**Background**

Small households want a hot meal without standing at the stove. A dealer in kitchen appliances wants a countertop automated cooking machine. The user loads the ingredients, picks a recipe on a screen, and the machine adds, heats and stirs them by itself. The dealer's service desk handles returns, so cleaning and safe faults matter as much as cooking.

**Goals**

- Cook a meal of up to 1.2 kg, stirred with 2 N m at up to 60 rpm.
- Bring 1 litre of water from 20 to 100 °C within 8 minutes.
- Keep four solid ingredients apart, at least 0.15 litre each, and add each on its own. Each dispenser must move 0.4 kg.
- Dose water from a store of 0.4 litre and oil from one of 0.1 litre.
- Whatever solid food touches comes out by hand, without tools, for washing.
- The top stays open wherever it is let go.

**Constraints**

- Shut: at most 620 wide, 450 deep and 280 mm high. Opened: at most 650 mm high.
- Mass 12.5 kg, so that one person can lift it.
- It must not tip while the food is taken out.
- 230 V, at most 1,300 W, from a standard cord with an IEC 60320 C13 connector.
- IP20, indoors, amid steam and grease. The cooking vessel may reach 200 °C.
- A boil-over of 0.5 litre must reach neither the electrics nor the worktop.
- One control stops heat, stirring and dosing without software. Solid ingredients are not moved while the top is open.
- Household appliance safety to IEC 60335, and food-contact rules.
- 2,000 a year. This is a premium product: cost matters, but less than cleaning and safety.
- The maker assembles and tests in house. It buys from the usual suppliers of machined, cast, forged, extruded, sheet-metal, moulded and rubber parts, wire goods, electronics and coatings.

**Design reasoning**

Sizes are in mm; x runs right, y to the rear, z up from the bench.

**1. What one meal asks of the machine**

- Heating 1 litre by 80 K takes 335 kJ. At 1,200 W and an assumed 80 % efficiency that is about 350 s.
- Stirring with 2 N m puts 2 / 0.098 = 20 N on a blade tip.
- The worst case for tipping is the full pot drawn right out.

**2. Pot low in a drawer, food beside and above it**

The pot sits in a front drawer and the ingredients in wells around a central screen.

- *Fixed bins with chutes* lose on height. The outer edge of a bin's throat lies 197 from the middle, and the pot's mouth ends at 102. At 40 degrees, 95 mm sideways costs 80 mm of fall: 241 + 80 = 321, over the limit of 280.
- *A stirrer from above* would put a 33 mm gearbox where the food must fall.

So bins travel level over the pot, on a plate 5.5 above its rim. The drawer runs out 250, which brings the pot's rear edge 14 in front of the body.

**3. Heat through glass**

A hotplate stays hot after a stop and is hard to clean. Induction heats only the pot and leaves a flat glass to wipe. The pot is die-cast A380 with a PTFE coat. Aluminium alone couples poorly, so a 0.8 disc of magnetic 430 steel is cast into its underside. The aluminium runs into 84 countersunk holes and holds the disc like rivets. The glass is 4 thick, in a PPS-GF40 hob. Four conical feet stand in radial slots, so the pot stays centred as it expands.

**4. Stirring without a seal in the pot**

A shaft through the pot's floor would need a seal that the user has to wash. Instead the pot has a centre tube, 64 high, and the shaft rises inside it in a stainless sleeve. The pot then lifts straight out.

- A motor directly below would need 33 of height where 16.5 is free, and gives only 1.1 N m.
- A belt from 16 to 32 teeth puts the motor 136 behind and gives 1.1 × 2 = 2.2 N m at 60 rpm.
- The stirrer runs 1.5 above the floor. Its tightest place is the pot's 3 mm corner radius, at about 0.9.

**5. Bins that carry their own floor**

Each bin is a lift-out PP cartridge, closed below by a stainless shutter against a soft lip. The load never slides on the plate. Separate shutter motors would add four drives. Instead, over the last 70.5 of the 150 stroke, a pin in the plate holds the shutter back and the food falls. A second pin shuts it at home.

- Need: an estimated 3 to 6 N of shutter drag, besides the rail's friction.
- Given: 0.2 N m / 8.5 mm pinion radius = 24 N, at 27 mm/s.
- Each bin sits in an acetal carrier with a moulded rack, on a size 9 profile rail that keeps it level.

**6. The fourth ingredient swings**

The round cup stands 127 behind the pot's centre, outside its 102 radius, so a straight slide along x would miss. It swings 58 degrees on a 157 arm. At the pins' lever of at most 0.175 m, 2.2 N m gives 13 N, against the same drag.

**7. Water and oil**

Two peristaltic pumps keep the liquid inside silicone tube. Each tank carries a self-closing valve and lifts out of its socket by hand. The oil tank's valve is off centre, so a key on the tank stops it from seating the wrong way round.

**8. Where steam, drips and boil-overs go**

- The slide plate, 1.5 aluminium, parts the wet side from the electrics. Two ports let food down.
- A silicone mat takes the drips of open throats. Its kerbs keep them out of the pot.
- A fan draws steam through a grease filter and a sloping duct. Condensate runs into a front tray.
- Boil-over passes slots in the drawer into a loose pan of 188 × 262 × 13.9 inside, about 0.68 litre. Silicone lips on the drawer's floor, 6 high at the front and 2 high below the plugs at the rear, keep it from running past the pan.

**9. What holds it together**

A bent aluminium chassis, 1.5 thick, carries most of the electrics. Stainless chamber walls carry the drawer's slides. PC-ABS V0 forms the body and the lid's frame. Three friction hinges give 3 N m. The lid, at an estimated 1.2 kg, needs 1.2 × 9.81 × 0.185 = 2.2 N m when level. The hinges' moment goes through an aluminium brace into plate and deck, since the shell's wall is only about 3 thick.

The front feet reach 70 in front of the body, against tipping. They stand on flat arms of 6061-T6 aluminium, 22 × 5, let into the base's underside and screwed to the chassis. About 140 N on each, with the hand in the middle of the handle, gives 140 × 0.102 = 14.3 N m at the front screw hole, where 17.5 of the width is left. That is about 196 MPa, where the metal yields at about 240. Held at its two screws, the arm bends by about 4.6 at the foot. The base lies 4 above the bench and the overflow spout only 3, so a test, also with the hand at the handle's end, must show that both stay clear; otherwise the arm must be thicker.

**10. No cable follows the drawer**

The drawer plugs itself in as it shuts, so it can come right out. Its interlock pins part before the power pins, and earth parts last. The deck has such a plug too and is held by four magnets, so it lifts off by hand. A latching button and the lid switch are in series with the heater's relay and with the transistor that feeds all drives.

**How the pieces are made**

- *Injection moulding*: covers, body, bins, carriers, tanks. Hinge bores open alternately up and down, so they need no slides.
- *Laser and brake*: chassis, walls, drawer pan and plates, with clinched nuts because 1 to 1.5 sheet is too thin to tap.
- *Turning*: sleeve and stirrer shaft.
- *Milling*: the front feet's arms, from flat bar.
- *Die casting*: the pot. *Sintering*: the pinions. *Compression moulding*: the mat.
- *Bought*: motors, pumps, fans, rails, slides, hinges, belt, bearings, seals, coil, glass, supply, induction module, screen and connectors.

**Assembly and service**

1. Screw the shell to the base.
2. Fit boards, fan, pumps, chamber and cradle to the chassis; lower it in and fix it with the rear feet and the front feet's arms.
3. Build the slide plate with motors, rails and duct; screw it on and connect it through two rear hatches.
4. Lay in the mat; fit carriers, pinions, arm, brace and hinges.
5. Set on the deck with screen and ceiling; add tanks, bins, covers, hood and lid.
6. Build the drawer. Lay in the spill pan, then run the drawer into its slides. Add the tray.
7. Test earth and interlocks, and boil water.

**Check against the brief**

| Target | Verdict |
|---|---|
| Size shut | Met: 552 × 444 × 241 over button, front feet and hinges, against 620 × 450 × 280; 250 before the middle + 194 behind it = 444 deep |
| Height open | Met: about 577 of 650 |
| 12.5 kg | Missed: the pieces add up to an estimated 14.4 kg. No single part gives back 1.9 kg, so a question to the buyer: will 14.4 kg do if the 3.2 kg drawer is carried separately, which leaves 11.2 kg to lift? |
| 1.2 kg meal | Met: 1.2 litre stands about 39 deep under a 60 tube |
| 2 N m at 60 rpm | To be tested: 2.2 N m before the losses of belt, bearings and seal, so little is spare; if it falls short, the motor must be stronger |
| Boiling in 8 min | To be tested; about 6 expected |
| Four ingredients, 0.15 litre | Met: 0.19 or more each |
| Moving 0.4 kg | To be tested: the wide carrier may sag onto the mat's kerb, 1 below it, and would then need deeper ribs |
| Water, oil | Met: about 0.45 and 0.12 litre, for 0.4 and 0.1 |
| Washing by hand | To be tested: bins, shutters, pot, stirrer and mat come out. The carriers and the swing arm are screwed on, with ledges 1 outside the throats; if food sticks there, they must lift out too |
| Top stays open | To be tested: 3 against 2.2 N m when new. Friction hinges scatter and wear; if they drop below 2.2, stronger ones must go in |
| Tipping | Met by calculation, to be tested: 4.4 kg at 0.058 m in front of the feet gives 2.5 N m, against 21.9 N m from the rest (9.3 kg at 0.24 m, if the machine weighs only 12.5 kg). The drawn-out handle bears (21.9 − 2.5) N m / 0.2 m = 97 N. With the front feet under the body, 100 further back, it would bear only (12.8 − 6.8) N m / 0.3 m = 20 N |
| 1,300 W | To be tested: at rated load 1,200 + 53 W of drives, fans and screen, about 1,265 with losses. That leaves 35 W, or 3 % of the induction module's power, for its scatter. A jammed stirrer takes it to about 1,300 for a moment. If the machine draws more than 1,300, the module's setting must come down |
| C13 cord | Met: C14 inlet, 10 A, for 1,300 / 230 = 5.7 A |
| 0.5 litre boil-over | To be tested: the pan holds 0.68 litre. The drawer's front edge lies 15 in front of it, so without a lip some would miss it. If 0.5 litre comes in an assumed 10 s, it flows off over 0.57 m of edge, 0.39 round the drawer's six drain slots and 0.18 round the fan grille as a whole, and stands (0.00005 / (1.7 × 0.57))^(2/3) = 0.0014 m deep: about 1.4, below the lips of 6 and 2. But the drive plate's rear edge and the front ends of its sides lie over the lips' tops, so the test must show that what drops there does not run outward. The pot overhangs the drawer's sides by 6 at its foot and 8 at its rim, so the test must also show that nothing drips past the pan and out of the spout. The sides need a drip edge that leads it inward, which isn't in the model yet |
| One stop; dispensers still when open | Met by the circuit while its parts are sound; tested on each machine. A transistor or lid switch that fails closed would leave the drives on, so a fault analysis must settle whether each needs a second in series. The enclosed fans run on after a stop |
| 200 °C pot, steam and grease, IP20, IEC 60335, food contact | To be tested |
| Cost | Not costed: pieces and moulds have to be priced for 2,000 a year before release |

Trade-offs I accept:

- About forty moulds for 2,000 machines a year is heavy tooling.
- Cooking pauses while someone is at the screen, as the lid switch cuts the heater's relay and all drives. If it cut the dispensers alone, heat, stirrer and pumps would run on under an open lid. The pot stays hot, so reach through the ports still needs a finger test.
- A boil-over larger than the pan leaves by a spout onto the bench, clear of the electrics.
- The opened lid needs about 75 behind the body.
- Limit switches close early, so motors run on into their stops under a current limit.

design.py (build123d, millimetres) builds the pieces and their assembly, and ends with product, the parts list, where each made piece names the folder of its shop programs. Its other words: bodies: what moves as one, the first standing still; joins: how the copies of a body hold; joints: a tree, each at 0 in the pose drawn; stops: copies that meet at the end of a range; couples: gears, screws, belts and cables; cables: drawn only; order: each copy with the way it comes from, and how far; show: about six seconds of the product at work; in_place: wound, tied or threaded where it sits; carries: the load of its use; yearly: how many are made in a year; spec: the ratings, loads, sizes and flows of such a product; drives: what moves each axis; tools: tool points with their payload. Part 1 of 5:

FILE: design.py
"""Countertop automated cooking machine: four bins and two pumps feed a stirred induction pot in the front drawer."""

import functools
import math

from build123d import *


# Body
WIDTH, DEPTH, CORNER = 550, 360, 42
BASE_Z, SHELL_Z, RIM_Z, DECK_Z = 4, 30, 198, 201
WALL = 3
DRAFT = math.tan(math.radians(1))
SHUT_OFF = math.tan(math.radians(3.5))  # lean of the edges along which cavity and core shut on each other
COVE, RIB_COVE = 1, 0.5  # radii of moulded inside corners between walls, and at the roots of ribs
GRIP = 0.1  # interference of a magnet in its moulded pocket
BASE_INSET, BASE_TUCK, BASE_ROUND = 9, 3.5, 12
SHELL_WALL_TOP, SHELL_WALL_FOOT, SHELL_FLANGE = 2.8, 4.3, 27.5
BOSS_INSET, SHELL_HOLE, SHELL_PIN_HOLE, SHELL_COVE = 22, 4.5, 3.8, 1.2
SLOT_TRAVEL = 2  # of a row of pegs, one stands in a round hole and the others in slots
SHELL_SCREWS = [(sx * x, sy * y) for x, y in ((WIDTH / 2 - BOSS_INSET, 70), (170, DEPTH / 2 - BOSS_INSET)) for sx in (-1, 1) for sy in (-1, 1)]
SHELL_PINS = [(-WIDTH / 2 + BOSS_INSET, 0), (WIDTH / 2 - BOSS_INSET, 0)]
FEET = [(x, 140) for x in (-225, 225)]
FOOT_D, FOOT_H, FOOT_SEAT = 20, 10, 2.8
FOOT_ARM, FOOT_ARM_X, FOOT_ARM_Y, FOOT_ARM_Z = (22, 172, 5), 231, -164, 7  # flat bars that carry the front feet in front of the body, against tipping
FRONT_FOOT_Y, FOOT_ARM_HOLES, FOOT_ARM_PLAY, FOOT_ARM_WALL = -240, (-138, -90), 0.3, 1.7
FOOT_ARMS = [(s * FOOT_ARM_X, FOOT_ARM_Y) for s in (-1, 1)]
FRONT_FEET = [(s * FOOT_ARM_X, FRONT_FOOT_Y) for s in (-1, 1)]
FOOT_ARM_SCREWS = [(s * FOOT_ARM_X, y) for s in (-1, 1) for y in FOOT_ARM_HOLES]
BASE_RIBS_X, BASE_RIBS_Y = (-175, -90, 0, 90), (-85, 60)
AIR_SLOTS, AIR_PITCH, AIR_SLOT = 9, 9, (3, 110)
VENT_D, VENT_PITCH, VENT_COLUMNS, VENT_ROWS, VENT_Z = 2.5, 9, 28, 14, 132
BAY_AIR_Z, BAY_SLOTS, BAY_PITCH, BAY_SLOT = 176, 16, 8, (3, 16)  # in the left wall: air comes in here and goes down the ports, against the steam
DECK_INSET, DECK_SKIRT = 2, 3
LAMPS = [(248, -157), (255, -153)]
BUTTON_Y, BUTTON_Z = -110, 130  # run and stop, on the left wall
HATCHES_X, HATCH_Z, HATCH, HATCH_LAP, HATCH_T, HATCH_HOLES = (-105, 135), 69, (120, 56), (12, 3), 2, (-66, 66)  # for plugs, hoses and service
HATCH_SCREWS = [(x + dx, HATCH_Z) for x in HATCHES_X for dx in HATCH_HOLES]

# Front
GAP, PANEL_T, PANEL_RIM = 1, 2.5, 4.5
SILL_Z = 43
DOOR_W, DOOR_H, DOOR_HANDLE, DOOR_HANDLE_Z, DOOR_HANDLE_PITCH = 216, 134, 188, 155, 150
TRAY_X, TRAY_FRONT_W, TRAY_FRONT_H, TRAY_HANDLE, TRAY_HANDLE_Z, TRAY_HANDLE_PITCH = -172, 106, 66, 78, 85, 50
HANDLE_H, HANDLE_OUT = 10, 14
HANDLE_COVE = 0.8
TRAY_W, TRAY_L, TRAY_H, TRAY_WALL = 100, 150, 47, 1.8
TRAY_Y, TRAY_Z = -DEPTH / 2 + PANEL_RIM + TRAY_L / 2, SILL_Z + GAP
CRADLE_W, CRADLE_LEGS = TRAY_W + 7, [(x, y) for x in (-35, 35) for y in (-30, 60)]
CRADLE_T, CRADLE_RAIL, CRADLE_PLAY = 2.5, (2.4, 14), 0.1
KEEPER_Y, KEEPER_L, KEEPER_LAP, KEEPER_PLAY, KEEPER_T = -50, 30, 2.5, 0.4, 2.2

# Lid
LID_W, LID_D, LID_R, LID_H, LID_WALL, LID_ROUND = WIDTH - 2, DEPTH - 2, CORNER - 1, 40, 2.5, 12
LID_RIM, LID_BORDER, WINDOW_INSET, WINDOW_T = 7, 25, 17, 2.5
LID_OPEN, LID_STOP = 84, 95
TAB_ROOT, TAB_TIP, TAB_OUT = 186, 170, 11
PAD_ROOT, PAD_TIP, PAD_IN = 104, 72, 21
STRIP = (88, 22, 3)
HINGES_X, HINGE_Y, HINGE_Z = (-156, 0, 156), DEPTH / 2 + 5, DECK_Z + 0.5
HINGE_L, HINGE_KNUCKLE, HINGE_BARREL, HINGE_LEAF, HINGE_T = 60, 30, 9, 22, 4
HINGE_HOLES, HINGE_HOLE_Z, HINGE_SEAT = (-18, 18), 14, (460, HINGE_LEAF + 2)
HINGE_SPOTS = [x + dx for x in HINGES_X for dx in HINGE_HOLES]
NUT_BAR, NUT_BAR_IN = (56, 12, 4), 12
BRACE_L, BRACE_T, BRACE_H, BRACE_WEB, BRACE_LIP, BRACE_LIFT = 380, 2, 39.3, 12, 6, 6
BRACE_FOOT, BRACE_HOLES, BRACE_PEG, BRACE_PEG_HOLE = (70, 160), (-145, -85, 85, 145), 7, 7.2

# Deck
COVER_T, COVER_W, COVER_Z, KNUCKLE_R, LUG_L, HINGE_ROD_D = 3, 125, DECK_Z - 1, 3, 6, 3
KNUCKLE_BORE, LUG_BORE = HINGE_ROD_D + 0.3, HINGE_ROD_D + 0.15  # the rod is glued into the lugs
RIGHT_HINGE_X, LEFT_HINGE_X, COVER_AXIS_Z = 236, -226, COVER_Z + KNUCKLE_R
BIN_COVER_L, WIDE_COVER_L, TANK_COVER_L = 111, 136, 81
BIN_PULL_Y, WIDE_PULL_Y, TANK_PULL_Y, ROUND_PULL_Y = 23, -36, 11, -15
ROUND_COVER_R, ROUND_HINGE_L, ROUND_LUG_L = 59, 78, 33
PULL_L, PULL_H, PULL_LIP, PULL_LIP_T, PULL_T, PULL_X, PULL_PEGS = 48, 18, 18, 3, 3.5, -121, (-15, 15)
RAMP_L, RAMP_X, RAMP = 44, -101, ((7, 0), (-7, 0), (-23, 11.5), (-39, 11.5))
HOOD_W, HOOD_D, HOOD_H, HOOD_WALL, HOOD_KNUCKLE = 84, 75, 27, 2, 50
HOOD_Y, HOOD_Z, HOOD_BACK = 153.5, DECK_Z + KNUCKLE_R, 3.5
HOOD_BEVEL = (22, 12)  # on the rear edge, so that the closing lid tips an open hood shut
BAR_L, BAR_H, BAR_OUT, BAR_PITCH, BAR_Z, BAR_HOLE = 80, 8, 9, 50, 19, 2.6
WEDGE_W, WEDGE_L, WEDGE_Y = 140, 187, -63.5
WEDGE_BLEND, WEDGE_BRIM, BEZEL_ROUND = 6, 4.5, 2
WEDGE_BRIM_T = 0.8  # the blend ends in a step, as plastic does not fill a knife edge
WEDGE_REAR = WEDGE_Y + WEDGE_L / 2 + WEDGE_BRIM
GATE_POCKET, GATE_SINK = (11, 3), 0.6  # in the deck under the brim, for the vestige of its gate
SCREEN_Y, SCREEN_RISE, SCREEN_TILT = -65, 16, 7.6
BEZEL, GLASS, LCD, DISPLAY = (124, 170), (115, 161, 1.5), (111.5, 145.5, 3), (97, 130.5)  # 6.4 inches, 4:3
WEDGE_SCREWS = [(x, y) for x in (-61, 61) for y in (-80, 5)]
DECK_POSTS, POST_D = [(226, -53), (226, 147), (-217, -19), (-222, 44)], 8  # magnets hold the deck on them: it lifts off by hand to wash the bay
DECK_PLUG, DECK_PLUG_PITCH, INSERT_D, INSERT_L = (75, 146), 26, 4, 3
CHANNEL_RIB, CHANNEL_H = 1.6, 2.8  # under the deck, for its leads
PLUG_CHANNEL = [(DECK_PLUG[0], DECK_PLUG[1] - 10), (DECK_PLUG[0], 72), (0, 72), (0, 61)], 4.8  # way and width
LAMP_CHANNEL = [(20, -151.5), (20, LAMPS[0][1]), (LAMPS[0][0] - 10, LAMPS[0][1])], 4
SCREEN_CABLE, PEG_HOLE = (0, 18), 2.3
CEILING_R, CEILING_FRONT, CEILING_EAR, HEAT_SHIELD_T = 110, -151, 12, 2
CEILING_POSTS = [(-45, -166), (45, -166), (138, -52), (-172, -15), (48, 84)]  # legs that hold the ceiling to the deck and stand on the slide plate

# Chassis and chamber
SHEET, CHASSIS_T, FLOOR_Z, PLATE_Z, PLATE_T = 1, 1.5, 14, 152.5, 1.5
FLOOR_TOP, PLATE_TOP = FLOOR_Z + CHASSIS_T, PLATE_Z + PLATE_T
CHASSIS_X, CHASSIS_Y, END_WALL_Y = 243, 150, 135
LEDGE, LEDGE_LOBE, LOBE_Y, LOBE_L = 9, 17, 95, 24
CHAMBER_X, CHAMBER_REAR, CHAMBER_END = 109, 121, 137
PLATE_INSET, SEAL_W, SEAL_LAP, SEAL_LIP, SEAL_RISE = 6, 3.7, 1.5, 1, 4  # the shell squeezes the seal to 2.8
PLATE_X, PLATE_Y = WIDTH / 2 - PLATE_INSET, DEPTH / 2 - PLATE_INSET
GUTTER_FRONT, GUTTER_TOP, GUTTER_WALL, GUTTER_FALL, GUTTER_SEAM = -152, 27.5, 2, 1, 0.6  # the chamber's floor
SPOUT_AT, SPOUT_D, SPOUT_HOLE = (45, -140), 10, 15
CHASSIS_WINDOW, CHASSIS_WINDOWS = (70, 220), [(-45, -8), (45, -8)]
SPILL, SPILL_AT, SPILL_Z, SPILL_H, SPILL_WALL, SPILL_FIN = (192, 266), (0, -16), 22.3, 15.7, 1.8, 36
SPILL_RIBS, SPILL_RIB_L, SPILL_PEG_D, SPILL_PEG_PITCH = 120, 230, 3, 190
WALL_STRIP, REAR_STRIP = (8, 8, 116), (2 * CHAMBER_X - 2, 6, 8)
WALL_FOOT_SCREWS = [(s * 120, y) for s in (-1, 1) for y in (-138, 100)]
WALL_TOP_SCREWS = [(s * 97, y) for s in (-1, 1) for y in (-164, 105)]
LEDGE_SCREWS = [(s * 233, y) for s in (-1, 1) for y in (-LOBE_Y, LOBE_Y)]
REAR_SCREWS_Y, REAR_SCREWS_Z = 131, (30, 90)
DOCK_X, DOCK_Z, DOCK_PITCH, CLIP_HOLE = 77, 55, 26, 4.8  # the drawer plugs itself into two sockets in the rear wall
DOCK_BODY, DOCK_FLANGE, DOCK_MOUTH, DOCK_DEPTH = (23, 14), (24, 36, 4), 4, 25
DOCK_PLUG, DOCK_NOSE, DOCK_LEAD_IN, DOCK_GRIP, DOCK_PLUG_HOLES = (24, 21, 14), (18, 8, 18), 1.5, (10, 7), (-17, -8)
PLUG_THREAD, PLUG_SEAT = 12, 2.5  # the deck's socket, M12 x 1
CHAMBER_AIR, CHAMBER_SLOTS, CHAMBER_SLOT = (-100, 35), 10, (5, 12)
GUARD_Y, GUARD_X, GUARD_TOP, GUARD_FLANGE = -20, -121, 148, 15
GUARD_SCREWS_Y, GUARD_SCREWS_X, GUARD_SCREW_Z = -28.5, (-222, -155), 125
BAFFLE, BAFFLE_STRIP = (30, 12, 119), (6, 2 * END_WALL_Y - 24, 10)
WALL_FOOT, WALL_LIP, WALL_LOBE = 19, 8, 20
COOLER_Y, COOLER_Z, COOLER_PITCH = -60, 104, 71.5
PUMPS_Y, PUMP_Z, PUMP_PITCH, PUMP_PORT = (28, 88), 56, 48.5, 8
SUCTION_Z = 102
END_GROMMETS = [(PUMPS_Y[0] + PUMP_PORT, SUCTION_Z), (PUMPS_Y[1] - PUMP_PORT, SUCTION_Z), (43, 122)]
INDUCTION_AT, INDUCTION, INDUCTION_HOLES = (180, -60), (104, 150), (94, 140)
BOARD_AT, BOARD, BOARD_HOLES, BOARD_R, BOARD_T, BOARD_LIFT = (-182, 58), (104, 132), (96, 124), 2, 1.6, 8
SUPPLY, SUPPLY_Z, SUPPLY_HOLES = (129, 97, 30), 70, (105, 77)
SUPPLY_POLES, SUPPLY_PITCH = ("L", "N", "earth", "-V1", "-V2", "+V1", "+V2"), 9.5  # its terminal strip, from the top; earth is its case
POLE_Z = {name: SUPPLY_Z + (len(SUPPLY_POLES) // 2 - k) * SUPPLY_PITCH for k, name in enumerate(SUPPLY_POLES)}
RELAY_Y, FILTER_Y, MAINS_Z, MAINS_PITCH = 25, 85, 95, 60
INLET_X, INLET_Z = -205, 75
EARTH_AT, DOCK_EARTH_AT = (-200, 138), (165, 35)
SOCKETS = {  # JST XH, EH and XA sockets on the control board: middle and turn, in the board's own coordinates
    "drawer": (46, -34, 90), "bin 3": (46, -11, 90), "bin 1": (46, 7, 90), "bin 2": (46, 25, 90), "cup": (46, 43, 90),
    "24 V": (-34, 59, 0), "exhaust": (-22, 59, 0), "pumps": (-9, 59, 0), "cooler": (4, 59, 0), "induction": (16, 59, 0), "drawer link": (29, 59, 0),
    "screen": (-32, -59, 0), "stop": (-18, -59, 0), "relay": (-7, -59, 0), "lid switch": (4, -59, 0),
}
PAD, PAD_Z = (226, 60, 1.5), 114
DRIP_FILM = (140, 36, 0.5)
DUCT_X, DUCT_W, DUCT_FRONT, DUCT_REAR, DUCT_WALL, DUCT_LOW, DUCT_FALL = -139.5, 58, -95, 174.8, 2, 95, 1
DUCT_EARS, DRAIN_Y = [(DUCT_X, -102), (-175, 0), (-175, 140)], -80
EXHAUST_Y, EXHAUST_Z, GREASE_Y, GREASE_Z, GREASE = 172.1, 127, -48, 129, (72, 30)
DRAINS, DRAIN_D = [(DUCT_X - 8, y) for y in (-22, 35, 140)], 6  # small, so that the fan draws no steam up through the bay

# Dispensers
BIN_L, BIN_W, WIDE_BIN_W, BIN_R, BIN_H, BIN_WALL = 98, 86, 108, 30, 39, 1.5
BIN_X, BIN_YS, WIDE_BIN_X, WIDE_BIN_Y = 170, (-107, 11), 162, -79
THROAT_X, THROAT_L, THROAT_W, WIDE_THROAT_W, THROAT_R, FLARE_H, FIN_T = -7, 68, 56, 72, 14, 20, 2
FLANGE_Z, FLANGE_TOP, FLANGE_OUT, FLANGE_NOSE, NOSE_LUG = 6.1, 8.1, 5, -47, 16
SHUTTER_Z, SHUTTER_T, SHUTTER_FRONT, SHUTTER_REAR, SHUTTER_STROKE = 4, 0.8, -44, 39.5, 70.5
SHUTTER_TOP, WIPER_BEND, WIPER_BEAD, WIPER_REACH = SHUTTER_Z + SHUTTER_T, 0.6, 2.7, 4.2
RUNNER_PLAY = 0.3  # with the hem's play, a shutter has 0.4; over the scatter of both pieces that is 0.1 to 0.7, and its wiper stays bent 0.2 or more
HEM_X, HEM_IN, HEM_OUT, HEM_PLAY, CATCH_W, CATCH_Z = (-38.5, 36), 3, 6.6, 0.1, 50, 0.6
NEST_SIDE, NEST_PLAY, NEST_WALL, NEST_Z, NEST_TAIL, NEST_LEAN = 7, 0.3, 2.4, 3, 70, 0.12
WEB_RIB, WEB_RIB_TOP, WEB_RIB_LEAN, WEB_MARGIN = 2, 29, 0.2, 2.5  # the margin runs from a rib's middle to the web's edge
TRUSS_X, TRUSS_BEHIND, TRUSS_BAYS, TRUSS_BEND, TRUSS_R, TRUSS_DRAIN, TRUSS_SCREW_ROOM = 51, 14, 3, 2.5, 0.75, 4, 14
TRUSS_SET_IN = 4  # at its free end, where the rear carrier is lowered past a tube clip
PIN_D, SHUTTER_PIN_L, STOP_PIN_L, CUP_PIN_OFFS = 4, 4, 10, (12, -19)
CUP_AT, CUP_R, PIVOT, SWING = (-163, 79), 52, (-28, 160), 58
ARM_L = math.dist(CUP_AT, PIVOT)
ARM_HOME = math.degrees(math.atan2(CUP_AT[1] - PIVOT[1], CUP_AT[0] - PIVOT[0]))
ARM_MAGNET_R, ARM_MAGNET_TURN, ARM_RIB_OFF, ARM_RIB_TURN, ARM_STOP_R, ARM_SKID_R = 32, -45, 4.5, 4, 70, 102
ARM_WEB = (-58, 47)  # its edges where it meets the nest
ARM_WAIST, ARM_SPINE_AT, ARM_SPINE_Y, ARM_SPINE_BEND, ARM_STRUT_R = (40, -20), (20, -8), -55, 20, 80
HOME_MAGNET = (20, 40.5)  # on the outer side of the cup's nest, 199 from the pivot
HUB_D, HUB_H, HUB_PCD, HUB_TOP, HUB_WALL, ARM_PAD = 25.4, 9.2, 19, 12, 1.8, 2.5
TRAVEL, RACK_END, PINION_X, PINION_TEETH, MODULE, BACKLASH = 150, 269.5, 120, 17, 1, 0.15
PINION_R = PINION_TEETH * MODULE / 2
GUIDE_OFF, RACK_OFF, FRONT_RACK_OFF = 20, 34, 18  # from the edge of a bin's throat
GUIDE, GUIDE_WAIST, GUIDE_END, GUIDE_HOLES = (9, 6.5), 7.4, 256, (-90, -30, 30, 90)  # miniature profile rail, size 9
BLOCK, BLOCK_Z, BLOCK_HOLES = (40, 20, 8), 2, (16, 15)  # its long carriage
BLOCK_BODY = 30  # the carriage's steel body, between its end caps
CHEEK_T, CHEEK_H, CHEEK_LEAD, CHEEK_GRIP = 2.5, 2.5, 0.5, 0.08  # the front carrier's cheeks, their lead-in, and their interference on that body
GUIDE_L, BLOCK_X = TRAVEL + BLOCK[0], GUIDE_END - BLOCK[0] / 2
WEB_Z, WEB_TOP, SKID = BLOCK_Z + BLOCK[2], 12.5, 0.1
MAGNET_X, MAGNET_OFF, MAGNET_Z, MAGNET_D, MAGNET_H = 263, 11, 0.7, 5, 3
REED, REEDS_X, REED_ASIDE = (23, 14, 6), (262, 117.5), 5  # a reed switch is blind to a magnet right over its middle
LANE_MOTOR_HOLES = (-5.5, 5.5)
PORT_MARGIN, CUP_PORT_TAIL = 2, 9  # the cup's shutter turns as it opens, so its port is longer
MAT_T, MAT_WALL, MAT_RIM, MAT_KERB, MAT_COLLAR, MAT_SQUEEZE = 1, 1.2, 1.7, 2, 3, 0.2
MAT_SIDE, MAT_WAIST, MAT_R, MAT_PLAY = 6, 58, 5, 0.3
MAT_CUP_EDGE = [(-MAT_WAIST, 45), (-116, 57), (-134.5, 22), (-134.5, 0)]  # as far as the cup's catch allows
NOZZLES, NOZZLE_THREAD = [(70, -41), (86, -41)], 6
WATER_AT, WATER, WATER_LOW, FINGER_ROOM = (177, 114.5), (86, 66), 88, 18
OIL_AT, OIL, OIL_LOW, OIL_TOP, OIL_OUTLET = (0, 115.5), (70, 58), 169, 212, (20, 14.5)
OIL_KEY_AT, OIL_KEY, OIL_KEY_PLAY = (15, 26.7), (1.8, 4), 0.5
TANK_STEP, TANK_WALL, SUMP_FLANGE, SUMP_FLANGE_T, SUMP_COVE, SUMP_HOLE_INSET = 3, 1.5, 3, 2, 0.75, 1
VALVE_D, VALVE_HEAD, VALVE_DROP, SPIGOT_L = 10, 14, OIL_LOW - PLATE_TOP, 11
GASKET_T, GASKET_SQUEEZE = 1, 0.2
TUBE_X, TUBES_Z = 256, (184.5, 190)
TUBE_CLIPS = [((TUBE_X, -18), 0), ((228, NOZZLES[0][1]), 90), ((150, NOZZLES[0][1]), 90)]

# Drawer
SLIDE_Z, SLIDE_FRONT, SLIDE_L, SLIDE_T = 59, -164, 250, 12.7
CABINET_HOLES, DRAWER_HOLES = (37, 133, 229), (35, 125, 215)
PAN_T, PAN_Z, PAN_X, PAN_REAR, PAN_SIDE_Z = 1.5, 45, CHAMBER_X - SLIDE_T, 117, 72
DOOR_SCREWS = [(x, z) for x in (-50, 50) for z in (88, 135)]
PAN_CLIPS, PAN_EARTH_AT = [(-54, 30), (54, 30)], (64, -20)
FRONT_LIP, REAR_LIP = (186, 6, 6), (186, 6, 2)  # keep a boil-over on the pan's floor until it has drained; the rear one passes under the plugs, and silicone closes their ends
PAN_DRAINS_Y, PAN_DRAIN_PITCH, PAN_DRAIN = -15, (172, 70), (30, 5)
DRIVE_Z, DRIVE_T, DRIVE_W, DRIVE_FRONT, DRIVE_REAR, UPSTAND_Z = 63, 3, 178, -167.5, 115, 150
HOB_Z, HOB_H, HOB_R, GLASS_R, GLASS_T = DRIVE_Z + DRIVE_T, 15, 93, 78, 4
HOB_RIM = HOB_H - 1  # the hot pot lies on the glass only
POT_Y, POT_R, POT_H, POT_WALL, POT_FLOOR, POT_FLARE = -48, 102, 66, 2.5, 3.5, 2.4
POT_Z, POT_FEET_R, POT_TUBE_H, DISC = HOB_Z + HOB_H, 85.5, 64, (22, 78, 0.8)
DISC_KEYS, KEY_D, KEY_HEAD = ((29, 12), (43, 18), (57, 24), (71, 30)), 5, 6  # radius and number of the holes that the aluminium runs into
HOB_EARS = [(x, y) for x in (-74, 74) for y in (-74, 74)]
HOB_HOLES, SENSOR_R, SENSOR_TURNS = [(-31, -11), (31, -11)], 32, (160, 235, 110)
COIL_FAN_R, COIL_INLET, COIL_OUTLET_R, COIL_OUTLET, COIL_OUTLET_TURNS = 53, 44, 58, 30, (30, 90, 150)
SMALL_FAN, SMALL_FAN_FLANGE, PAN_GRILLE = (50, 15, 40), 3, (7, 6.5, 4)
POT_FOOT, POT_FOOT_H, POT_SLOT = (6.8, 4), 8, (8.4, 6.8)
BELT_PITCH, BELT_TEETH, BELT_W, SMALL_TEETH, LARGE_TEETH, BELT_SPAN = 5, 80, 9, 16, 32, 139.42  # HTD 5M
PULLEY_Z, PULLEY_H, BELT_SLACK, BELT_TAKE_UP = 48.5, 13, 6.5, 1.5
MOTOR_X = 30
MOTOR_Y = POT_Y + math.sqrt(BELT_SPAN**2 - MOTOR_X**2)
MOTOR_HOLES = [(x, y) for x in (-35, 13) for y in (-15, 15)]
MOTOR_COVER, MOTOR_COVER_X, MOTOR_COVER_EARS = (138, 50, 39), -44, [(34, 0), (-92, -32)]
MOTOR_VENTS, MOTOR_VENT_PITCH, MOTOR_VENT, MOTOR_AIR = 10, 10, (3, 16), (-70, 30)
MOTOR_CABLE = (-73, 73)
SMALL_GROMMET = (12, 8)
CLINCH_HOLE, STANDOFF_HOLE = {3: 4.2, 4: 5.4}, {3: 4.2, 4: 7.1}
SHAFT_D, SHAFT_COLLAR, SHAFT_FLATS, SHAFT_TOP, SHAFT_FLATS_L, PULLEY_FLAT = 8, 11, 5.5, 146, 16, 3
SHAFT_TIP, SHAFT_TIP_L = 7.5, 23
BEARING_D, BEARING_W, BEARING_SPAN, END_FLOAT = 22, 7, 40, 0.2  # 608
SEAT_D, JOURNAL_D = BEARING_D + 0.02, SHAFT_D + 0.005  # H7 with retaining compound, and k5
SLEEVE_D, SLEEVE_H, SLEEVE_FLANGE, SLEEVE_FLANGE_T, SLEEVE_WEB, SLEEVE_THROAT, SLEEVE_PCD = 28, 51, 44, 6, 3, 18, 36
STIRRER_Z, STIRRER_REACH, STIRRER_TOP, SOCKET_L, SOCKET_PLAY = POT_Z + POT_FLOOR + 1.5, 98, 149, 26, 0.12
TOE_W, TOE_H, TOE_LAND = 12, 3.5, 0.8

# Worm gear motor of the cup
SWING_BOX_L = 46  # gearbox length
SWING_BOX_W = 32  # gearbox width
SWING_BOX_H = 25  # gearbox height
SWING_END = 14.5  # from the shaft to the gearbox's far end
SWING_MOTOR = 24.4  # motor diameter
SWING_MOTOR_L = 31  # motor length
SWING_SHAFT = 6  # output shaft's diameter
SWING_OUT = 14  # shaft beyond the mounting face
SWING_FLAT = 5.5  # shaft across its flat
SWING_FLAT_L = 11  # length of the flat
SWING_BACK = 0  # shaft beyond the other side (0 = one shaft end)
SWING_BOSS = 10  # diameter of the bush round the shaft
SWING_BOSS_H = 0.8  # height of that bush
SWING_HX = 33  # fixing holes, along the gearbox
SWING_HY = 18  # fixing holes, across
SWING_SCREW = 3  # fixing thread, metric coarse
SWING_DEEP = 5  # depth of the thread

# Latching push button, 16 mm
BUTTON_BARREL, BUTTON_HEAD, BUTTON_HEAD_H, BUTTON_CAP, BUTTON_TRAVEL = 16, 18, 2, 12, 2.5
BUTTON_THREAD_L, BUTTON_DEPTH, BUTTON_TAB_L, BUTTON_TABS = 15, 26, 7, (-4, 0, 4)

# Mains inlet, IEC 60320 C14
INLET_W = 50  # overall width
INLET_H = 51.5  # overall height
INLET_CORE = 31  # width of the flange without its screw lugs
INLET_T = 3  # flange thickness
INLET_CUT_W = 27.5  # cut-out width
INLET_CUT_H = 47.5  # cut-out height
INLET_CUT_R = 2  # largest corner radius of the cut-out
INLET_SCREWS = [-20, 20]  # screws from the middle, along x; none if it snaps in
INLET_SCREW = 3.4  # screw hole, countersunk for M3
INLET_CLIPS = []  # sides with a snap, -1 and 1; none if it is screwed
INLET_PANEL = 5  # panel thickness (snap-in: exact, screwed: the most)
INLET_INLET_Y = -13.5  # middle of the inlet from the middle of the cut-out
INLET_FUSE_Y = [0.3]  # middle of the fuse drawer; none without a fuse
INLET_SWITCH_Y = 14  # middle of the switch
INLET_TILT = 9  # the rocker's tilt to either side
INLET_BEHIND = 24  # depth of the body behind the panel's outside
INLET_TAB = 4.8  # tab width, 0.8 thick
INLET_TAB_L = 8  # tab length

UP = (Align.CENTER, Align.CENTER, Align.MIN)
DOWN = (Align.CENTER, Align.CENTER, Align.MAX)
CUT = Mode.SUBTRACT


# Shapes that several pieces share


def tub(w, d, r, *levels, at=(0, 0)):
    """A block with round corners whose outline is set in by a given amount at each height: levels are (z, inset)."""
    with BuildPart() as block:
        for z, inset in levels:
            with BuildSketch(Plane.XY.offset(z)), Locations(at):
                if min(w, d) <= 2 * r:
                    Circle(r - inset)
                elif r:
                    RectangleRounded(w - 2 * inset, d - 2 * inset, r - inset)
                else:
                    Rectangle(w - 2 * inset, d - 2 * inset)
        loft(ruled=True)
    return block.part


def rounded_tub(w, d, r, low, high, edge, end, at=(0, 0)):
    """The same with its bottom (end 0) or top (end -1) edge rounded."""
    with BuildPart() as block:
        add(tub(w, d, r, low, high, at=at))
        fillet(block.edges().group_by(Axis.Z)[end], edge)
    return block.part


def taper(*levels, y=0):
    """A block whose sides lean each in its own way: levels are (z, x of one side, x of the other, length along y)."""
    with BuildPart() as block:
        for z, x0, x1, length in levels:
            with BuildSketch(Plane.XY.offset(z)), Locations(((x0 + x1) / 2, y)):
                Rectangle(abs(x1 - x0), length)
        loft(ruled=True)
    return block.part


def edges_at(part, *points):
    """The edge nearest to each point."""
    return [min(part.edges(), key=lambda edge: edge.distance_to(p)) for p in points]


def cove(corner, way, r, x0, x1):
    """Rounds the root (y, z) of a drafted wall that runs along x; way holds the signs of y and z toward which the corner is open."""
    (y, z), (across, up) = corner, way
    with BuildPart() as strip:
        with BuildSketch(Plane.YZ.offset(x0)):
            with Locations((y - across * r / 20, z + up * r / 2)):
                Rectangle(1.9 * r, r)
            with Locations((y + across * r * (1 - 3 * DRAFT), z + up * r * (1 - DRAFT))):
                Circle(r, mode=CUT)
        extrude(amount=x1 - x0)
    return strip.part


def boss(places, root, tip, d, mode=Mode.ADD):
    """Drafted round bosses, d across at the tip, from height root to height tip."""
    h = abs(tip - root)
    radii = (d / 2 + h * DRAFT, d / 2)
    with Locations(*[(x, y, min(root, tip)) for x, y in places]):
        Cone(*(radii if tip > root else radii[::-1]), h, align=UP, mode=mode)


def bore(places, z0, z1, d):
    with Locations(*[(x, y, min(z0, z1)) for x, y in places]):
        Cylinder(d / 2, abs(z1 - z0), align=UP, mode=CUT)


def pin_hole(places, mouth, bottom, d):
    """Holes that a core pin forms, d across at the mouth, with 0.6 degrees of draft."""
    h = abs(bottom - mouth)
    radii = (d / 2, d / 2 - 0.6 * h * DRAFT)
    with Locations(*[(x, y, min(mouth, bottom)) for x, y in places]):
        Cone(*(radii if bottom > mouth else radii[::-1]), h, align=UP, mode=CUT)


def cross_bore(points, way, length, d):
    """Holes along a direction, each centred on its point."""
    with Locations(*[facing(p, way) for p in points]):
        Cylinder(d / 2, length, mode=CUT)


def facing(point, way, x_dir=None):
    """The place whose z axis points along way."""
    return Plane(origin=point, x_dir=x_dir, z_dir=way).location


def polar(r, angle, about=(0, 0)):
    return about[0] + r * math.cos(math.radians(angle)), about[1] + r * math.sin(math.radians(angle))


def corners(size, about=(0, 0)):
    return [(about[0] + sx * size[0] / 2, about[1] + sy * size[1] / 2) for sx in (-1, 1) for sy in (-1, 1)]


def folded(plane, points, t):
    """The section of a sheet along its mid-line, with square bends of inner radius t."""
    points = [Vector(p) for p in points]
    ways = [(b - a).normalized() for a, b in zip(points, points[1:])]
    lefts = [Vector(-w.Y, w.X) * t / 2 for w in ways]
    shifts = [lefts[0], *(a + b for a, b in zip(lefts, lefts[1:])), lefts[-1]]
    with BuildSketch(plane) as section:
        with BuildLine():
            Polyline(*[p + s for p, s in zip(points, shifts)], *[p - s for p, s in zip(points, shifts)][::-1], close=True)
        make_face()
        for p, s, a, b in zip(points[1:], shifts[1:], ways, ways[1:]):
            inward = s if a.cross(b).Z > 0 else -s
            fillet(section.vertices().sort_by_distance(p - inward)[0], 2 * t)
            fillet(section.vertices().sort_by_distance(p + inward)[0], t)
    return section.sketch


def half_bores(spans, d, way):
    """Bores along y for a hinge rod, each open upward (way 1) or downward (-1), so that no slide is needed to mould them.
    Their ends lean, as there the blades of core and cavity shut on each other."""
    tip, root = -d / 2 - 0.1, 2 * KNUCKLE_R
    with BuildPart() as slots:
        for y0, y1 in spans:
            add(taper(*[(z * way, -d, d, y1 - y0 + 2 * (z - tip) * SHUT_OFF) for z in (tip, root)], y=(y0 + y1) / 2))
        with BuildSketch(Plane.XZ.offset(1 - spans[0][0])):
            Circle(d / 2)
            Polygon(*[(x * way, z * way) for x, z in ((-d / 2, 0), (d / 2, 0), (d / 2 + 0.15, root), (-d / 2 - 0.15, root))], align=None)
        extrude(amount=spans[0][0] - spans[-1][1] - 2, mode=Mode.INTERSECT)
    return slots.part


def thirds(length):
    """Spans of a knuckle's bore: open downward at both ends, upward in the middle."""
    return [(-length / 2, -length / 6), (length / 6, length / 2)], [(-length / 6, length / 6)]


def shell_wall(z):
    return SHELL_WALL_FOOT + (SHELL_WALL_TOP - SHELL_WALL_FOOT) * (z - SHELL_Z - WALL) / (RIM_Z - SHELL_Z - WALL)


# Body


def foot_arm_beds(wall, top):
    """The room for the front feet's arms (wall 0), open below and at the front, or the blocks round it."""
    grow = 2 * (FOOT_ARM_PLAY + wall)
    return [tub(FOOT_ARM[0] + grow, FOOT_ARM[1] + grow, 0, (BASE_Z - 1, -0.1), (top, 0), at=at) for at in FOOT_ARMS]


def base_room():
    with BuildPart() as room:
        add(rounded_tub(WIDTH, DEPTH, CORNER, (BASE_Z + WALL, BASE_INSET + BASE_TUCK + WALL - 0.4), (SHELL_Z, BASE_INSET + WALL), BASE_ROUND - WALL, 0))
        add(foot_arm_beds(FOOT_ARM_WALL, FLOOR_Z), mode=CUT)
    return room.part


def foot_seats():
    with BuildPart() as seats:
        boss(FEET, BASE_Z, FOOT_H, FOOT_D + 1)
    return seats.part


def make_base():
    floor = BASE_Z + WALL
    with BuildPart() as base:
        add(rounded_tub(WIDTH, DEPTH, CORNER, (BASE_Z, BASE_INSET + BASE_TUCK), (SHELL_Z, BASE_INSET), BASE_ROUND, 0))
        add(base_room(), mode=CUT)
        for x in BASE_RIBS_X:  # the chassis lies on the ribs
            add(tub(1.8, 2 * CHASSIS_Y - 10, 0, (floor, 0), (FLOOR_Z, 0.15), at=(x, 0)))
        for y in BASE_RIBS_Y:
            add(tub(BASE_RIBS_X[-1] - BASE_RIBS_X[0], 1.8, 0, (floor, 0), (FLOOR_Z, 0.15), at=((BASE_RIBS_X[0] + BASE_RIBS_X[-1]) / 2, y)))
        boss(SHELL_SCREWS, floor - 0.3, SHELL_Z, 7)
        pin_hole(SHELL_SCREWS, SHELL_Z, floor + 4, 2.8)
        boss(SHELL_PINS, floor - 0.3, SHELL_Z + WALL, 3.4)
        boss(FEET, floor, FOOT_H + 2.5, FOOT_D + 7)
        boss(FEET, FOOT_H + 2.5, FLOOR_Z, 10)
        add(foot_seats(), mode=CUT)
        bore(FEET, FOOT_H, FLOOR_Z, 4.5)
        add(foot_arm_beds(0, FOOT_ARM_Z + FOOT_ARM[2]), mode=CUT)
        bore(FOOT_ARM_SCREWS, FOOT_ARM_Z + FOOT_ARM[2], FLOOR_Z, 4.5)
        with BuildSketch(Plane.XY.offset(BASE_Z)), Locations(INDUCTION_AT), GridLocations(AIR_PITCH, 0, AIR_SLOTS, 1):
            SlotOverall(AIR_SLOT[1], AIR_SLOT[0], rotation=90)
        extrude(amount=WALL, mode=CUT)  # cooling air leaves here
        bore([SPOUT_AT], BASE_Z, floor, SPOUT_HOLE)  # for the chamber's overflow
    return base.part


@functools.cache
def make_foot_arm():  # of temper T6; the front foot's screw goes into its thread
    with BuildPart() as arm:
        with BuildSketch():
            RectangleRounded(*FOOT_ARM[:2], FOOT_D / 2)
        extrude(amount=FOOT_ARM[2])
        bore([(0, y - FOOT_ARM_Y) for y in FOOT_ARM_HOLES], 0, FOOT_ARM[2], 4.5)
        bore([(0, FRONT_FOOT_Y - FOOT_ARM_Y)], 0, FOOT_ARM[2], 4)
    return arm.part


def shell_room():
    return rounded_tub(WIDTH, DEPTH, CORNER, (SHELL_Z + WALL, SHELL_WALL_FOOT), (RIM_Z, SHELL_WALL_TOP), SHELL_COVE, 0)


def shell_opening():
    return tub(WIDTH, DEPTH, CORNER, (SHELL_Z, SHELL_FLANGE), (SHELL_Z + WALL, SHELL_FLANGE - 0.1))


def flange_holes():
    """The base's left pin locates the shell, and the right one clocks it in a slot; the screws have room all round."""
    with BuildPart() as holes:
        with BuildSketch(Plane.XY.offset(SHELL_Z)):
            with Locations(*SHELL_SCREWS):
                Circle(SHELL_HOLE / 2)
            with Locations(SHELL_PINS[0]):
                Circle(SHELL_PIN_HOLE / 2)
            with Locations(SHELL_PINS[1]):
                SlotCenterToCenter(SLOT_TRAVEL, SHELL_PIN_HOLE)
        extrude(amount=WALL)
    return holes.part


def make_shell():
    front, rear = Plane.XZ.offset(DEPTH / 2), Plane.XZ.offset(-DEPTH / 2)
    with BuildPart() as shell:
        with BuildSketch(Plane.XY.offset(SHELL_Z)):
            RectangleRounded(WIDTH, DEPTH, CORNER)
        extrude(amount=RIM_Z - SHELL_Z)
        fillet(shell.edges().group_by(Axis.Z)[0], 2.5)
        fillet(shell.edges().group_by(Axis.Z)[-1], 1.5)
        add(shell_room(), mode=CUT)
        add(shell_opening(), mode=CUT)
        add(flange_holes(), mode=CUT)
        with Locations(front):
            add(tub(DOOR_W, DOOR_H, 2, (-6, 0.1), (0, 0), at=(0, SILL_Z + DOOR_H / 2)), mode=CUT)
            add(tub(TRAY_FRONT_W, TRAY_FRONT_H, 2, (-6, 0.1), (0, 0), at=(TRAY_X, SILL_Z + TRAY_FRONT_H / 2)), mode=CUT)
        with Locations(rear):  # hatches, mains inlet and steam outlet
            for x in HATCHES_X:
                add(tub(*HATCH, 6, (0, -0.1), (6, 0), at=(x, HATCH_Z)), mode=CUT)
            add(tub(INLET_CUT_W, INLET_CUT_H, INLET_CUT_R, (0, -0.1), (6, 0), at=(INLET_X, INLET_Z)), mode=CUT)
            with Locations(*[(DUCT_X, EXHAUST_Z + 6 * k) for k in range(-3, 4)]):
                add(tub(46, 3.2, 1.5, (0, 0), (6, 0.1)), mode=CUT)
        cross_bore([(INLET_X + x, DEPTH / 2, INLET_Z) for x in INLET_SCREWS], (0, 1, 0), 12, INLET_SCREW)
        cross_bore([(x, DEPTH / 2, HINGE_Z - HINGE_HOLE_Z) for x in HINGE_SPOTS], (0, 1, 0), 12, 4.5)
        cross_bore([(x, DEPTH / 2, z) for x, z in HATCH_SCREWS], (0, 1, 0), 12, 4)
        cross_bore([(-WIDTH / 2, BUTTON_Y, BUTTON_Z)], (1, 0, 0), 12, BUTTON_BARREL + 0.2)
        with Locations(facing((-WIDTH / 2, 0, BAY_AIR_Z), (1, 0, 0), (0, 1, 0))), GridLocations(BAY_PITCH, 0, BAY_SLOTS, 1):
            add(tub(*BAY_SLOT, 1.4, (0, 0), (6, 0.1)), mode=CUT)
        with BuildSketch(Plane.YZ.offset(WIDTH / 2)):
            with Locations(*[(s * VENT_PITCH / 4, VENT_Z + s * VENT_PITCH / 4) for s in (-1, 1)]), GridLocations(VENT_PITCH, VENT_PITCH, VENT_COLUMNS, VENT_ROWS // 2):
                Circle(VENT_D / 2)
        extrude(amount=-6, mode=CUT)
    return shell.part


@functools.cache
def make_hatch():
    with BuildPart() as hatch:
        add(rounded_tub(HATCH[0] + 2 * HATCH_LAP[0], HATCH[1] + 2 * HATCH_LAP[1], 8, (0, 0), (HATCH_T, 0.05), 1, -1))
        add(tub(*HATCH, 6, (-3, 0.3), (0, 0.2)))
        add(tub(*HATCH, 6, (-3, 1.5), (0, 1.6)), mode=CUT)
        bore([(x, 0) for x in HATCH_HOLES], 0, HATCH_T, 3.4)
    return hatch.part


RIGHT_COVERS = [(BIN_YS[0], BIN_COVER_L), (BIN_YS[1], BIN_COVER_L), (WATER_AT[1], TANK_COVER_L)]
RIGHT_LUGS = [BIN_YS[0] - (BIN_COVER_L + LUG_L + 1) / 2, *(y + (length + LUG_L + 1) / 2 for y, length in RIGHT_COVERS)]
WIDE_LUGS = [WIDE_BIN_Y + s * (WIDE_COVER_L + LUG_L + 1) / 2 for s in (-1, 1)]
HOOD_LUGS = [s * (HOOD_KNUCKLE + LUG_L + 1) / 2 for s in (-1, 1)]
LUGS = [  # place and length of each hinge lug on the deck
    *((Location((RIGHT_HINGE_X, y, COVER_AXIS_Z)), LUG_L) for y in RIGHT_LUGS),
    *((Location((LEFT_HINGE_X, y, COVER_AXIS_Z)), LUG_L) for y in WIDE_LUGS),
    (Location((LEFT_HINGE_X, CUP_AT[1], COVER_AXIS_Z)), ROUND_LUG_L),
    *((Location((x, HOOD_Y, HOOD_Z), 90), LUG_L) for x in HOOD_LUGS),
]
WELLS = [  # length, width, corner radius and centre of each opening in the deck
    *((BIN_L + 1, BIN_W + 1, BIN_R + 0.5, (BIN_X, y)) for y in BIN_YS),
    (BIN_L + 1, WIDE_BIN_W + 1, BIN_R + 0.5, (-WIDE_BIN_X, WIDE_BIN_Y)),
    (2 * CUP_R + 1, 2 * CUP_R + 1, CUP_R + 0.5, CUP_AT),
    (WATER[0] + 1 + FINGER_ROOM, WATER[1] + 1, 12.5, (WATER_AT[0] - FINGER_ROOM / 2, WATER_AT[1])),
    (OIL[0] - 2 * TANK_STEP + 0.5, OIL[1] - 2 * TANK_STEP + 0.5, 9.2, OIL_AT),
    (OIL_KEY[0] + 2 * OIL_KEY_PLAY, OIL_KEY[1] + 2 * OIL_KEY_PLAY, OIL_KEY_PLAY, (OIL_AT[0] + OIL_KEY_AT[0], OIL_AT[1] + OIL_KEY_AT[1])),  # for the oil tank's key
]
COLLAR_Z = PLATE_TOP + BIN_H + 1.6
SPACER_L = 40
CEILING_Z = PLATE_TOP + SPACER_L
INSERT_Z = CEILING_Z + SHEET
DECK_PLUG_SCREWS = [(DECK_PLUG[0] + s * DECK_PLUG_PITCH / 2, DECK_PLUG[1]) for s in (-1, 1)]
BRACE_Z = PLATE_Z + BRACE_LIFT
BRACE_Y = DEPTH / 2 - shell_wall(BRACE_Z) - BRACE_WEB
BRACE_LEAN = (SHELL_WALL_FOOT - SHELL_WALL_TOP) / (RIM_Z - SHELL_Z - WALL)  # it lies against the shell's drafted wall
BRACE_NUT_Z = HINGE_Z - HINGE_HOLE_Z - BRACE_Z + BRACE_WEB * BRACE_LEAN
BRACE_POSTS = [(x, BRACE_Y) for x in BRACE_HOLES]
BRACE_PEGS = [(x, BRACE_Y + BRACE_H * BRACE_LEAN) for x in BRACE_HOLES]


def lug_spans(length):
    return thirds(length) if length > LUG_L else ([(-length / 2, 0)], [(0, length / 2)])


def make_lug(length):
    with BuildPart() as lug:
        with BuildSketch(Plane.XZ):
            Circle(KNUCKLE_R)
            Polygon((-KNUCKLE_R - 0.1, -3.5), (KNUCKLE_R + 0.1, -3.5), (KNUCKLE_R, 0), (-KNUCKLE_R, 0), align=None)
        extrude(amount=length / 2, both=True)
    return lug.part


def well(w, d, r, at):
    return tub(w, d, r, (COLLAR_Z, -0.1), (DECK_Z, 0), at=at)


def channel(way, width):
    """Two ribs under the deck, between which its leads are bedded in silicone."""
    with BuildPart() as ribs:
        with BuildSketch(Plane.XY.offset(RIM_Z)):
            with BuildLine(mode=Mode.PRIVATE) as middle:
                FilletPolyline(*way, radius=width)
            trace(middle.line, width + 2 * CHANNEL_RIB)
            trace(middle.line, width, mode=CUT)
        extrude(amount=CHANNEL_H, dir=(0, 0, -1))
    return ribs.part


def make_deck():
    with BuildPart() as deck:
        add(tub(WIDTH, DEPTH, CORNER, (RIM_Z - DECK_SKIRT, SHELL_WALL_TOP + 0.4), (RIM_Z, SHELL_WALL_TOP + 0.2)))
        add(tub(WIDTH, DEPTH, CORNER, (RIM_Z - DECK_SKIRT, SHELL_WALL_TOP + 2), (RIM_Z, SHELL_WALL_TOP + 2.1)), mode=CUT)
        with Locations((0, DEPTH / 2, RIM_Z)):  # here the hinge brace takes the place of the skirt
            Box(BRACE_L + 2, 2 * BRACE_WEB, DECK_SKIRT, align=DOWN, mode=CUT)
        add(rounded_tub(WIDTH, DEPTH, CORNER, (RIM_Z, DECK_INSET), (DECK_Z, DECK_INSET + 0.1), 2, -1))
        for w, d, r, at in WELLS:
            add(tub(w, d, r, (COLLAR_Z, -1.8), (RIM_Z, -1.9), at=at))
        add([well(*sizes) for sizes in WELLS], mode=CUT)
        with BuildSketch(Plane.XY.offset(COVER_Z)):  # the covers lie in shallow recesses
            reach = COVER_W + KNUCKLE_R + 1
            for y, length in RIGHT_COVERS:
                with Locations((RIGHT_HINGE_X - (COVER_W - KNUCKLE_R) / 2, y)):
                    RectangleRounded(reach, length + 1, 1)
            with Locations((LEFT_HINGE_X + (COVER_W - KNUCKLE_R) / 2, WIDE_BIN_Y)):
                RectangleRounded(reach, WIDE_COVER_L + 1, 1)
            with Locations(CUP_AT):
                Circle(ROUND_COVER_R + 0.5)
                RectangleRounded(CUP_AT[0] - LEFT_HINGE_X + KNUCKLE_R + 0.5, ROUND_HINGE_L + 1, 1, align=(Align.MAX, Align.CENTER))
        extrude(amount=DECK_Z - COVER_Z, mode=CUT)
        for place, length in LUGS:
            below, above = lug_spans(length)
            with Locations(place):
                add(make_lug(length))
                add(half_bores(below, LUG_BORE, -1), mode=CUT)
                add(half_bores(above, LUG_BORE, 1), mode=CUT)
        boss(DECK_POSTS, RIM_Z, CEILING_Z, POST_D + 3.4)
        bore(DECK_POSTS, CEILING_Z, CEILING_Z + MAGNET_H, POST_D + 0.2)
        bore(DECK_POSTS, CEILING_Z + MAGNET_H, RIM_Z, POST_D - 2)
        boss(CEILING_POSTS + DECK_PLUG_SCREWS, RIM_Z, INSERT_Z, 2 * INSERT_D)
        bore(CEILING_POSTS + DECK_PLUG_SCREWS, INSERT_Z, INSERT_Z + INSERT_L + 0.6, INSERT_D)
        add([channel(*PLUG_CHANNEL), channel(*LAMP_CHANNEL)])
        boss(BRACE_PEGS, RIM_Z, RIM_Z - DECK_SKIRT, BRACE_PEG - 0.1)
        pin_hole(BRACE_PEGS, RIM_Z - DECK_SKIRT, RIM_Z, BRACE_PEG - 3.2)
        bore(WEDGE_SCREWS, RIM_Z, DECK_Z, 3.2)
        add(tub(*GATE_POCKET, 1, (DECK_Z - GATE_SINK, 0.05), (DECK_Z, 0), at=(0, WEDGE_REAR - GATE_POCKET[1] / 2)), mode=CUT)
        bore(LAMPS, RIM_Z, DECK_Z, 3.05)
        bore([SCREEN_CABLE], RIM_Z, DECK_Z, SMALL_GROMMET[0])
    return deck.part


def ceiling_outline(r):
    with BuildSketch() as outline:
        with Locations((0, POT_Y)):
            Circle(r)
        with Locations((0, CEILING_FRONT)):
            Rectangle(2 * r, r, align=(Align.CENTER, Align.MAX), mode=CUT)
    return outline.sketch


def make_ceiling():  # takes the pot's steam and fumes in the deck's place, and comes off with the deck to be wiped
    with BuildPart() as ceiling:
        with BuildSketch():
            add(ceiling_outline(CEILING_R))
            for x, y in CEILING_POSTS:
                root = (0, y) if abs(x) > CEILING_R else (x, POT_Y)
                SlotCenterPoint(((x + root[0]) / 2, (y + root[1]) / 2), (x, y), CEILING_EAR)
        extrude(amount=SHEET)
        bore(CEILING_POSTS, 0, SHEET, 3.4)
    return ceiling.part

def make_brace():  # backs the hinges, and leads their moment into the slide plate and the deck
    t, web, top = BRACE_T, BRACE_WEB - BRACE_T / 2, BRACE_H - BRACE_T / 2
    with BuildPart() as brace:
        extrude(folded(Plane.YZ, [(-BRACE_LIP, top), (web, top), (web, 2 * t + 1)], t), amount=BRACE_L / 2, both=True)
        for s in (-1, 1):
            foot = folded(Plane.YZ.offset(s * BRACE_FOOT[0]), [(-BRACE_LIP, t / 2), (web, t / 2), (web, 4 * t)], t)
            extrude(foot, amount=BRACE_FOOT[1] - BRACE_FOOT[0], dir=(s, 0, 0))
        bore([(x, 0) for x in BRACE_HOLES], 0, t, 3.4)
        with BuildSketch(Plane.XY.offset(BRACE_H)):  # for a driver, and then for the deck's pegs: one locates it, and all four take the hinges' pull
            with Locations((BRACE_HOLES[2], 0)):
                Circle(BRACE_PEG_HOLE / 2)
            with Locations(*[(x, 0) for x in BRACE_HOLES if x != BRACE_HOLES[2]]):
                SlotCenterToCenter(SLOT_TRAVEL, BRACE_PEG_HOLE)
        extrude(amount=-t, mode=CUT)
        cross_bore([(x, web, BRACE_NUT_Z) for x in HINGE_SPOTS], (0, 1, 0), 2 * t, CLINCH_HOLE[4])
    return brace.part


SCREEN_PLANE = Plane((0, SCREEN_Y, SCREEN_RISE)).rotated((SCREEN_TILT, 0, 0))


def wedge(wall):
    with BuildPart() as block:
        with BuildSketch(), Locations((0, WEDGE_Y)):
            RectangleRounded(WEDGE_W - 2.6 * wall, WEDGE_L - 4 * wall, 11 - wall)
        with BuildSketch(SCREEN_PLANE.offset(-1.5 * wall)):
            RectangleRounded(BEZEL[0] - wall, BEZEL[1] - 1.4 * wall, 7 - wall)
        loft(ruled=True)
    return block.part


def screen_opening():
    with BuildPart() as opening:
        with BuildSketch(SCREEN_PLANE.offset(-GLASS[2])):
            RectangleRounded(LCD[0] + 1, LCD[1] + 2, 1)
        extrude(amount=3, dir=(0, 0, -1))
    return opening.part


def make_screen_surround():
    with BuildPart() as surround:
        add(wedge(0))
        add(tub(WEDGE_W, WEDGE_L, 11, (0, -WEDGE_BRIM), (WEDGE_BRIM_T, 0.1 - WEDGE_BRIM), at=(0, WEDGE_Y)))
        brim = surround.faces().filter_by(Plane.XY).sort_by(Axis.Z)[-1]
        fillet(brim.inner_wires()[0].edges(), WEDGE_BLEND)
        fillet(surround.faces().sort_by_distance(SCREEN_PLANE.origin)[0].edges(), BEZEL_ROUND)
        add(wedge(2), mode=CUT)
        for x, y in WEDGE_SCREWS:
            top = SCREEN_RISE + (y - SCREEN_Y) * math.tan(math.radians(SCREEN_TILT)) - 2.4
            boss([(x, y)], top, 0, 5.8)
            pin_hole([(x, y)], 0, min(top - 0.8, 14), 2.3)
        with BuildSketch(SCREEN_PLANE.offset(-GLASS[2])):
            RectangleRounded(GLASS[0] + 0.6, GLASS[1] + 1, 4.3)
        extrude(amount=3, dir=(0, 0, 1), mode=CUT)
        add(screen_opening(), mode=CUT)
    return surround.part


def knuckles(barrels, below, above):
    """Adds hinge barrels along y to the cover that is being built."""
    with Locations(*[facing((0, y0, 0), (0, 1, 0)) for y0, _ in barrels]):
        Cylinder(KNUCKLE_R, barrels[0][1] - barrels[0][0], align=UP)
    add(half_bores(below, KNUCKLE_BORE, -1), mode=CUT)
    add(half_bores(above, KNUCKLE_BORE, 1), mode=CUT)


def cover(length, pull_y):
    """A flat cover that lies toward -x from its hinge axis."""
    with BuildPart() as plate:
        with BuildSketch(Plane.XY.offset(-KNUCKLE_R)) as outline:
            Rectangle(COVER_W, length, align=(Align.MAX, Align.CENTER))
            fillet(outline.vertices().group_by(Axis.X)[0], 2)
        extrude(amount=COVER_T)
        knuckles([(-length / 2, length / 2)], *thirds(length))
        bore([(PULL_X, pull_y + y) for y in PULL_PEGS], -KNUCKLE_R, 0, PEG_HOLE)
    return plate.part


def make_bin_cover():
    return cover(BIN_COVER_L, BIN_PULL_Y)


def make_wide_cover():
    return cover(WIDE_COVER_L, WIDE_PULL_Y)


def make_tank_cover():
    return cover(TANK_COVER_L, TANK_PULL_Y)


ROUND_IN, ROUND_OUT = ROUND_LUG_L / 2 + 0.5, ROUND_HINGE_L / 2
ROUND_MID = (ROUND_IN + ROUND_OUT) / 2
ROUND_SPANS = [(-ROUND_OUT, -ROUND_MID), (ROUND_MID, ROUND_OUT)], [(-ROUND_MID, -ROUND_IN), (ROUND_IN, ROUND_MID)]


def make_round_cover():
    reach = CUP_AT[0] - LEFT_HINGE_X
    with BuildPart() as plate:
        with BuildSketch(Plane.XY.offset(-KNUCKLE_R)):
            Rectangle(reach, ROUND_HINGE_L, align=(Align.MAX, Align.CENTER))
            with Locations((-reach, 0)):
                Circle(ROUND_COVER_R)
            Rectangle(2 * KNUCKLE_R + 3, 2 * ROUND_IN, mode=CUT)
        extrude(amount=COVER_T)
        knuckles([(-ROUND_OUT, -ROUND_IN), (ROUND_IN, ROUND_OUT)], *ROUND_SPANS)
        bore([(RAMP_X, ROUND_PULL_Y + y) for y in PULL_PEGS], -KNUCKLE_R, 0, PEG_HOLE)
    return plate.part


def pull_pegs():
    with Locations(*[(0, y) for y in PULL_PEGS]):
        Cylinder(1, COVER_T - 0.2, align=DOWN)


@functools.cache
def make_pull():
    with BuildPart() as pull:
        add(tub(PULL_T, PULL_L, 0, (0, 0.25), (PULL_H, 0)))
        with Locations((PULL_T / 2, 0, PULL_H)):
            Box(PULL_LIP, PULL_L, PULL_LIP_T, align=(Align.MAX, Align.CENTER, Align.MAX))
        fillet(pull.edges().filter_by(Axis.Y).group_by(Axis.Z)[-1].sort_by(Axis.X)[-1], 2.5)
        fillet(pull.edges().filter_by(Axis.Z).group_by(Axis.X)[0], 2.5)
        pull_pegs()
    return pull.part


def make_round_pull():
    with BuildPart() as pull:
        with BuildSketch(Plane.XZ):
            Polygon(*RAMP[::-1], *[(x, z + PULL_LIP_T) for x, z in RAMP], align=None)
        extrude(amount=RAMP_L / 2, both=True)
        fillet(pull.edges().filter_by(Axis.Z).group_by(Axis.X)[0], 3)
        pull_pegs()
    return pull.part


HOOD_MID = (-HOOD_BACK - HOOD_D / 2, 0)


def hood_block(wall):
    """The hood's outside (wall 0) or its room."""
    top = HOOD_H - KNUCKLE_R
    with BuildPart() as block:
        add(tub(HOOD_D, HOOD_W, 4, (-KNUCKLE_R, wall), (top - wall, wall + (HOOD_H - wall) * DRAFT), at=HOOD_MID))
        if not wall:
            fillet(block.edges().group_by(Axis.Z)[-1], 1)
        split(bisect_by=Plane((-HOOD_BACK - HOOD_BEVEL[0], 0, top), z_dir=(-HOOD_BEVEL[1], 0, -HOOD_BEVEL[0])).offset(wall))
        if wall:
            fillet([edge for face in block.faces() if face.normal_at().Z > 0.5 for edge in face.edges()], COVE)
    return block.part


def make_hood():
    top = HOOD_H - KNUCKLE_R
    with BuildPart() as hood:
        add(hood_block(0))
        add(hood_block(HOOD_WALL), mode=CUT)
        Box(HOOD_BACK + 1, HOOD_KNUCKLE, KNUCKLE_R, align=(Align.MAX, Align.CENTER, Align.MAX))
        knuckles([(-HOOD_KNUCKLE / 2, HOOD_KNUCKLE / 2)], *thirds(HOOD_KNUCKLE))
        bore([(-HOOD_BACK - HOOD_BEVEL[0] - 4, 0)], top - WALL, top, 3)  # vents the oil tank
        cross_bore([(-HOOD_BACK - HOOD_D, s * BAR_PITCH / 2, BAR_Z) for s in (-1, 1)], (1, 0, 0), 8, BAR_HOLE)
    return hood.part


def handle_pockets(length, height, out, pitch, pilot):
    """What the core forms in the back of a handle."""
    end = (length - pitch) / 2 - 7
    with BuildPart() as pockets:
        add(rounded_tub(pitch - 6, height - 4, 1.2, (0, 0), (out - 2.4, 0.3), HANDLE_COVE, -1))
        with Locations((-pitch / 2, 0), (pitch / 2, 0)):
            Cone(pilot / 2, pilot / 2 - 0.6 * out * DRAFT, out - 2, align=UP)
        with Locations(*[(s * (pitch / 2 + 3 + end / 2), 0) for s in (-1, 1)]):
            add(rounded_tub(end, height - 4, 1.2, (0, 0), (out - 2.8, 0.3), HANDLE_COVE, -1))
    return pockets.part
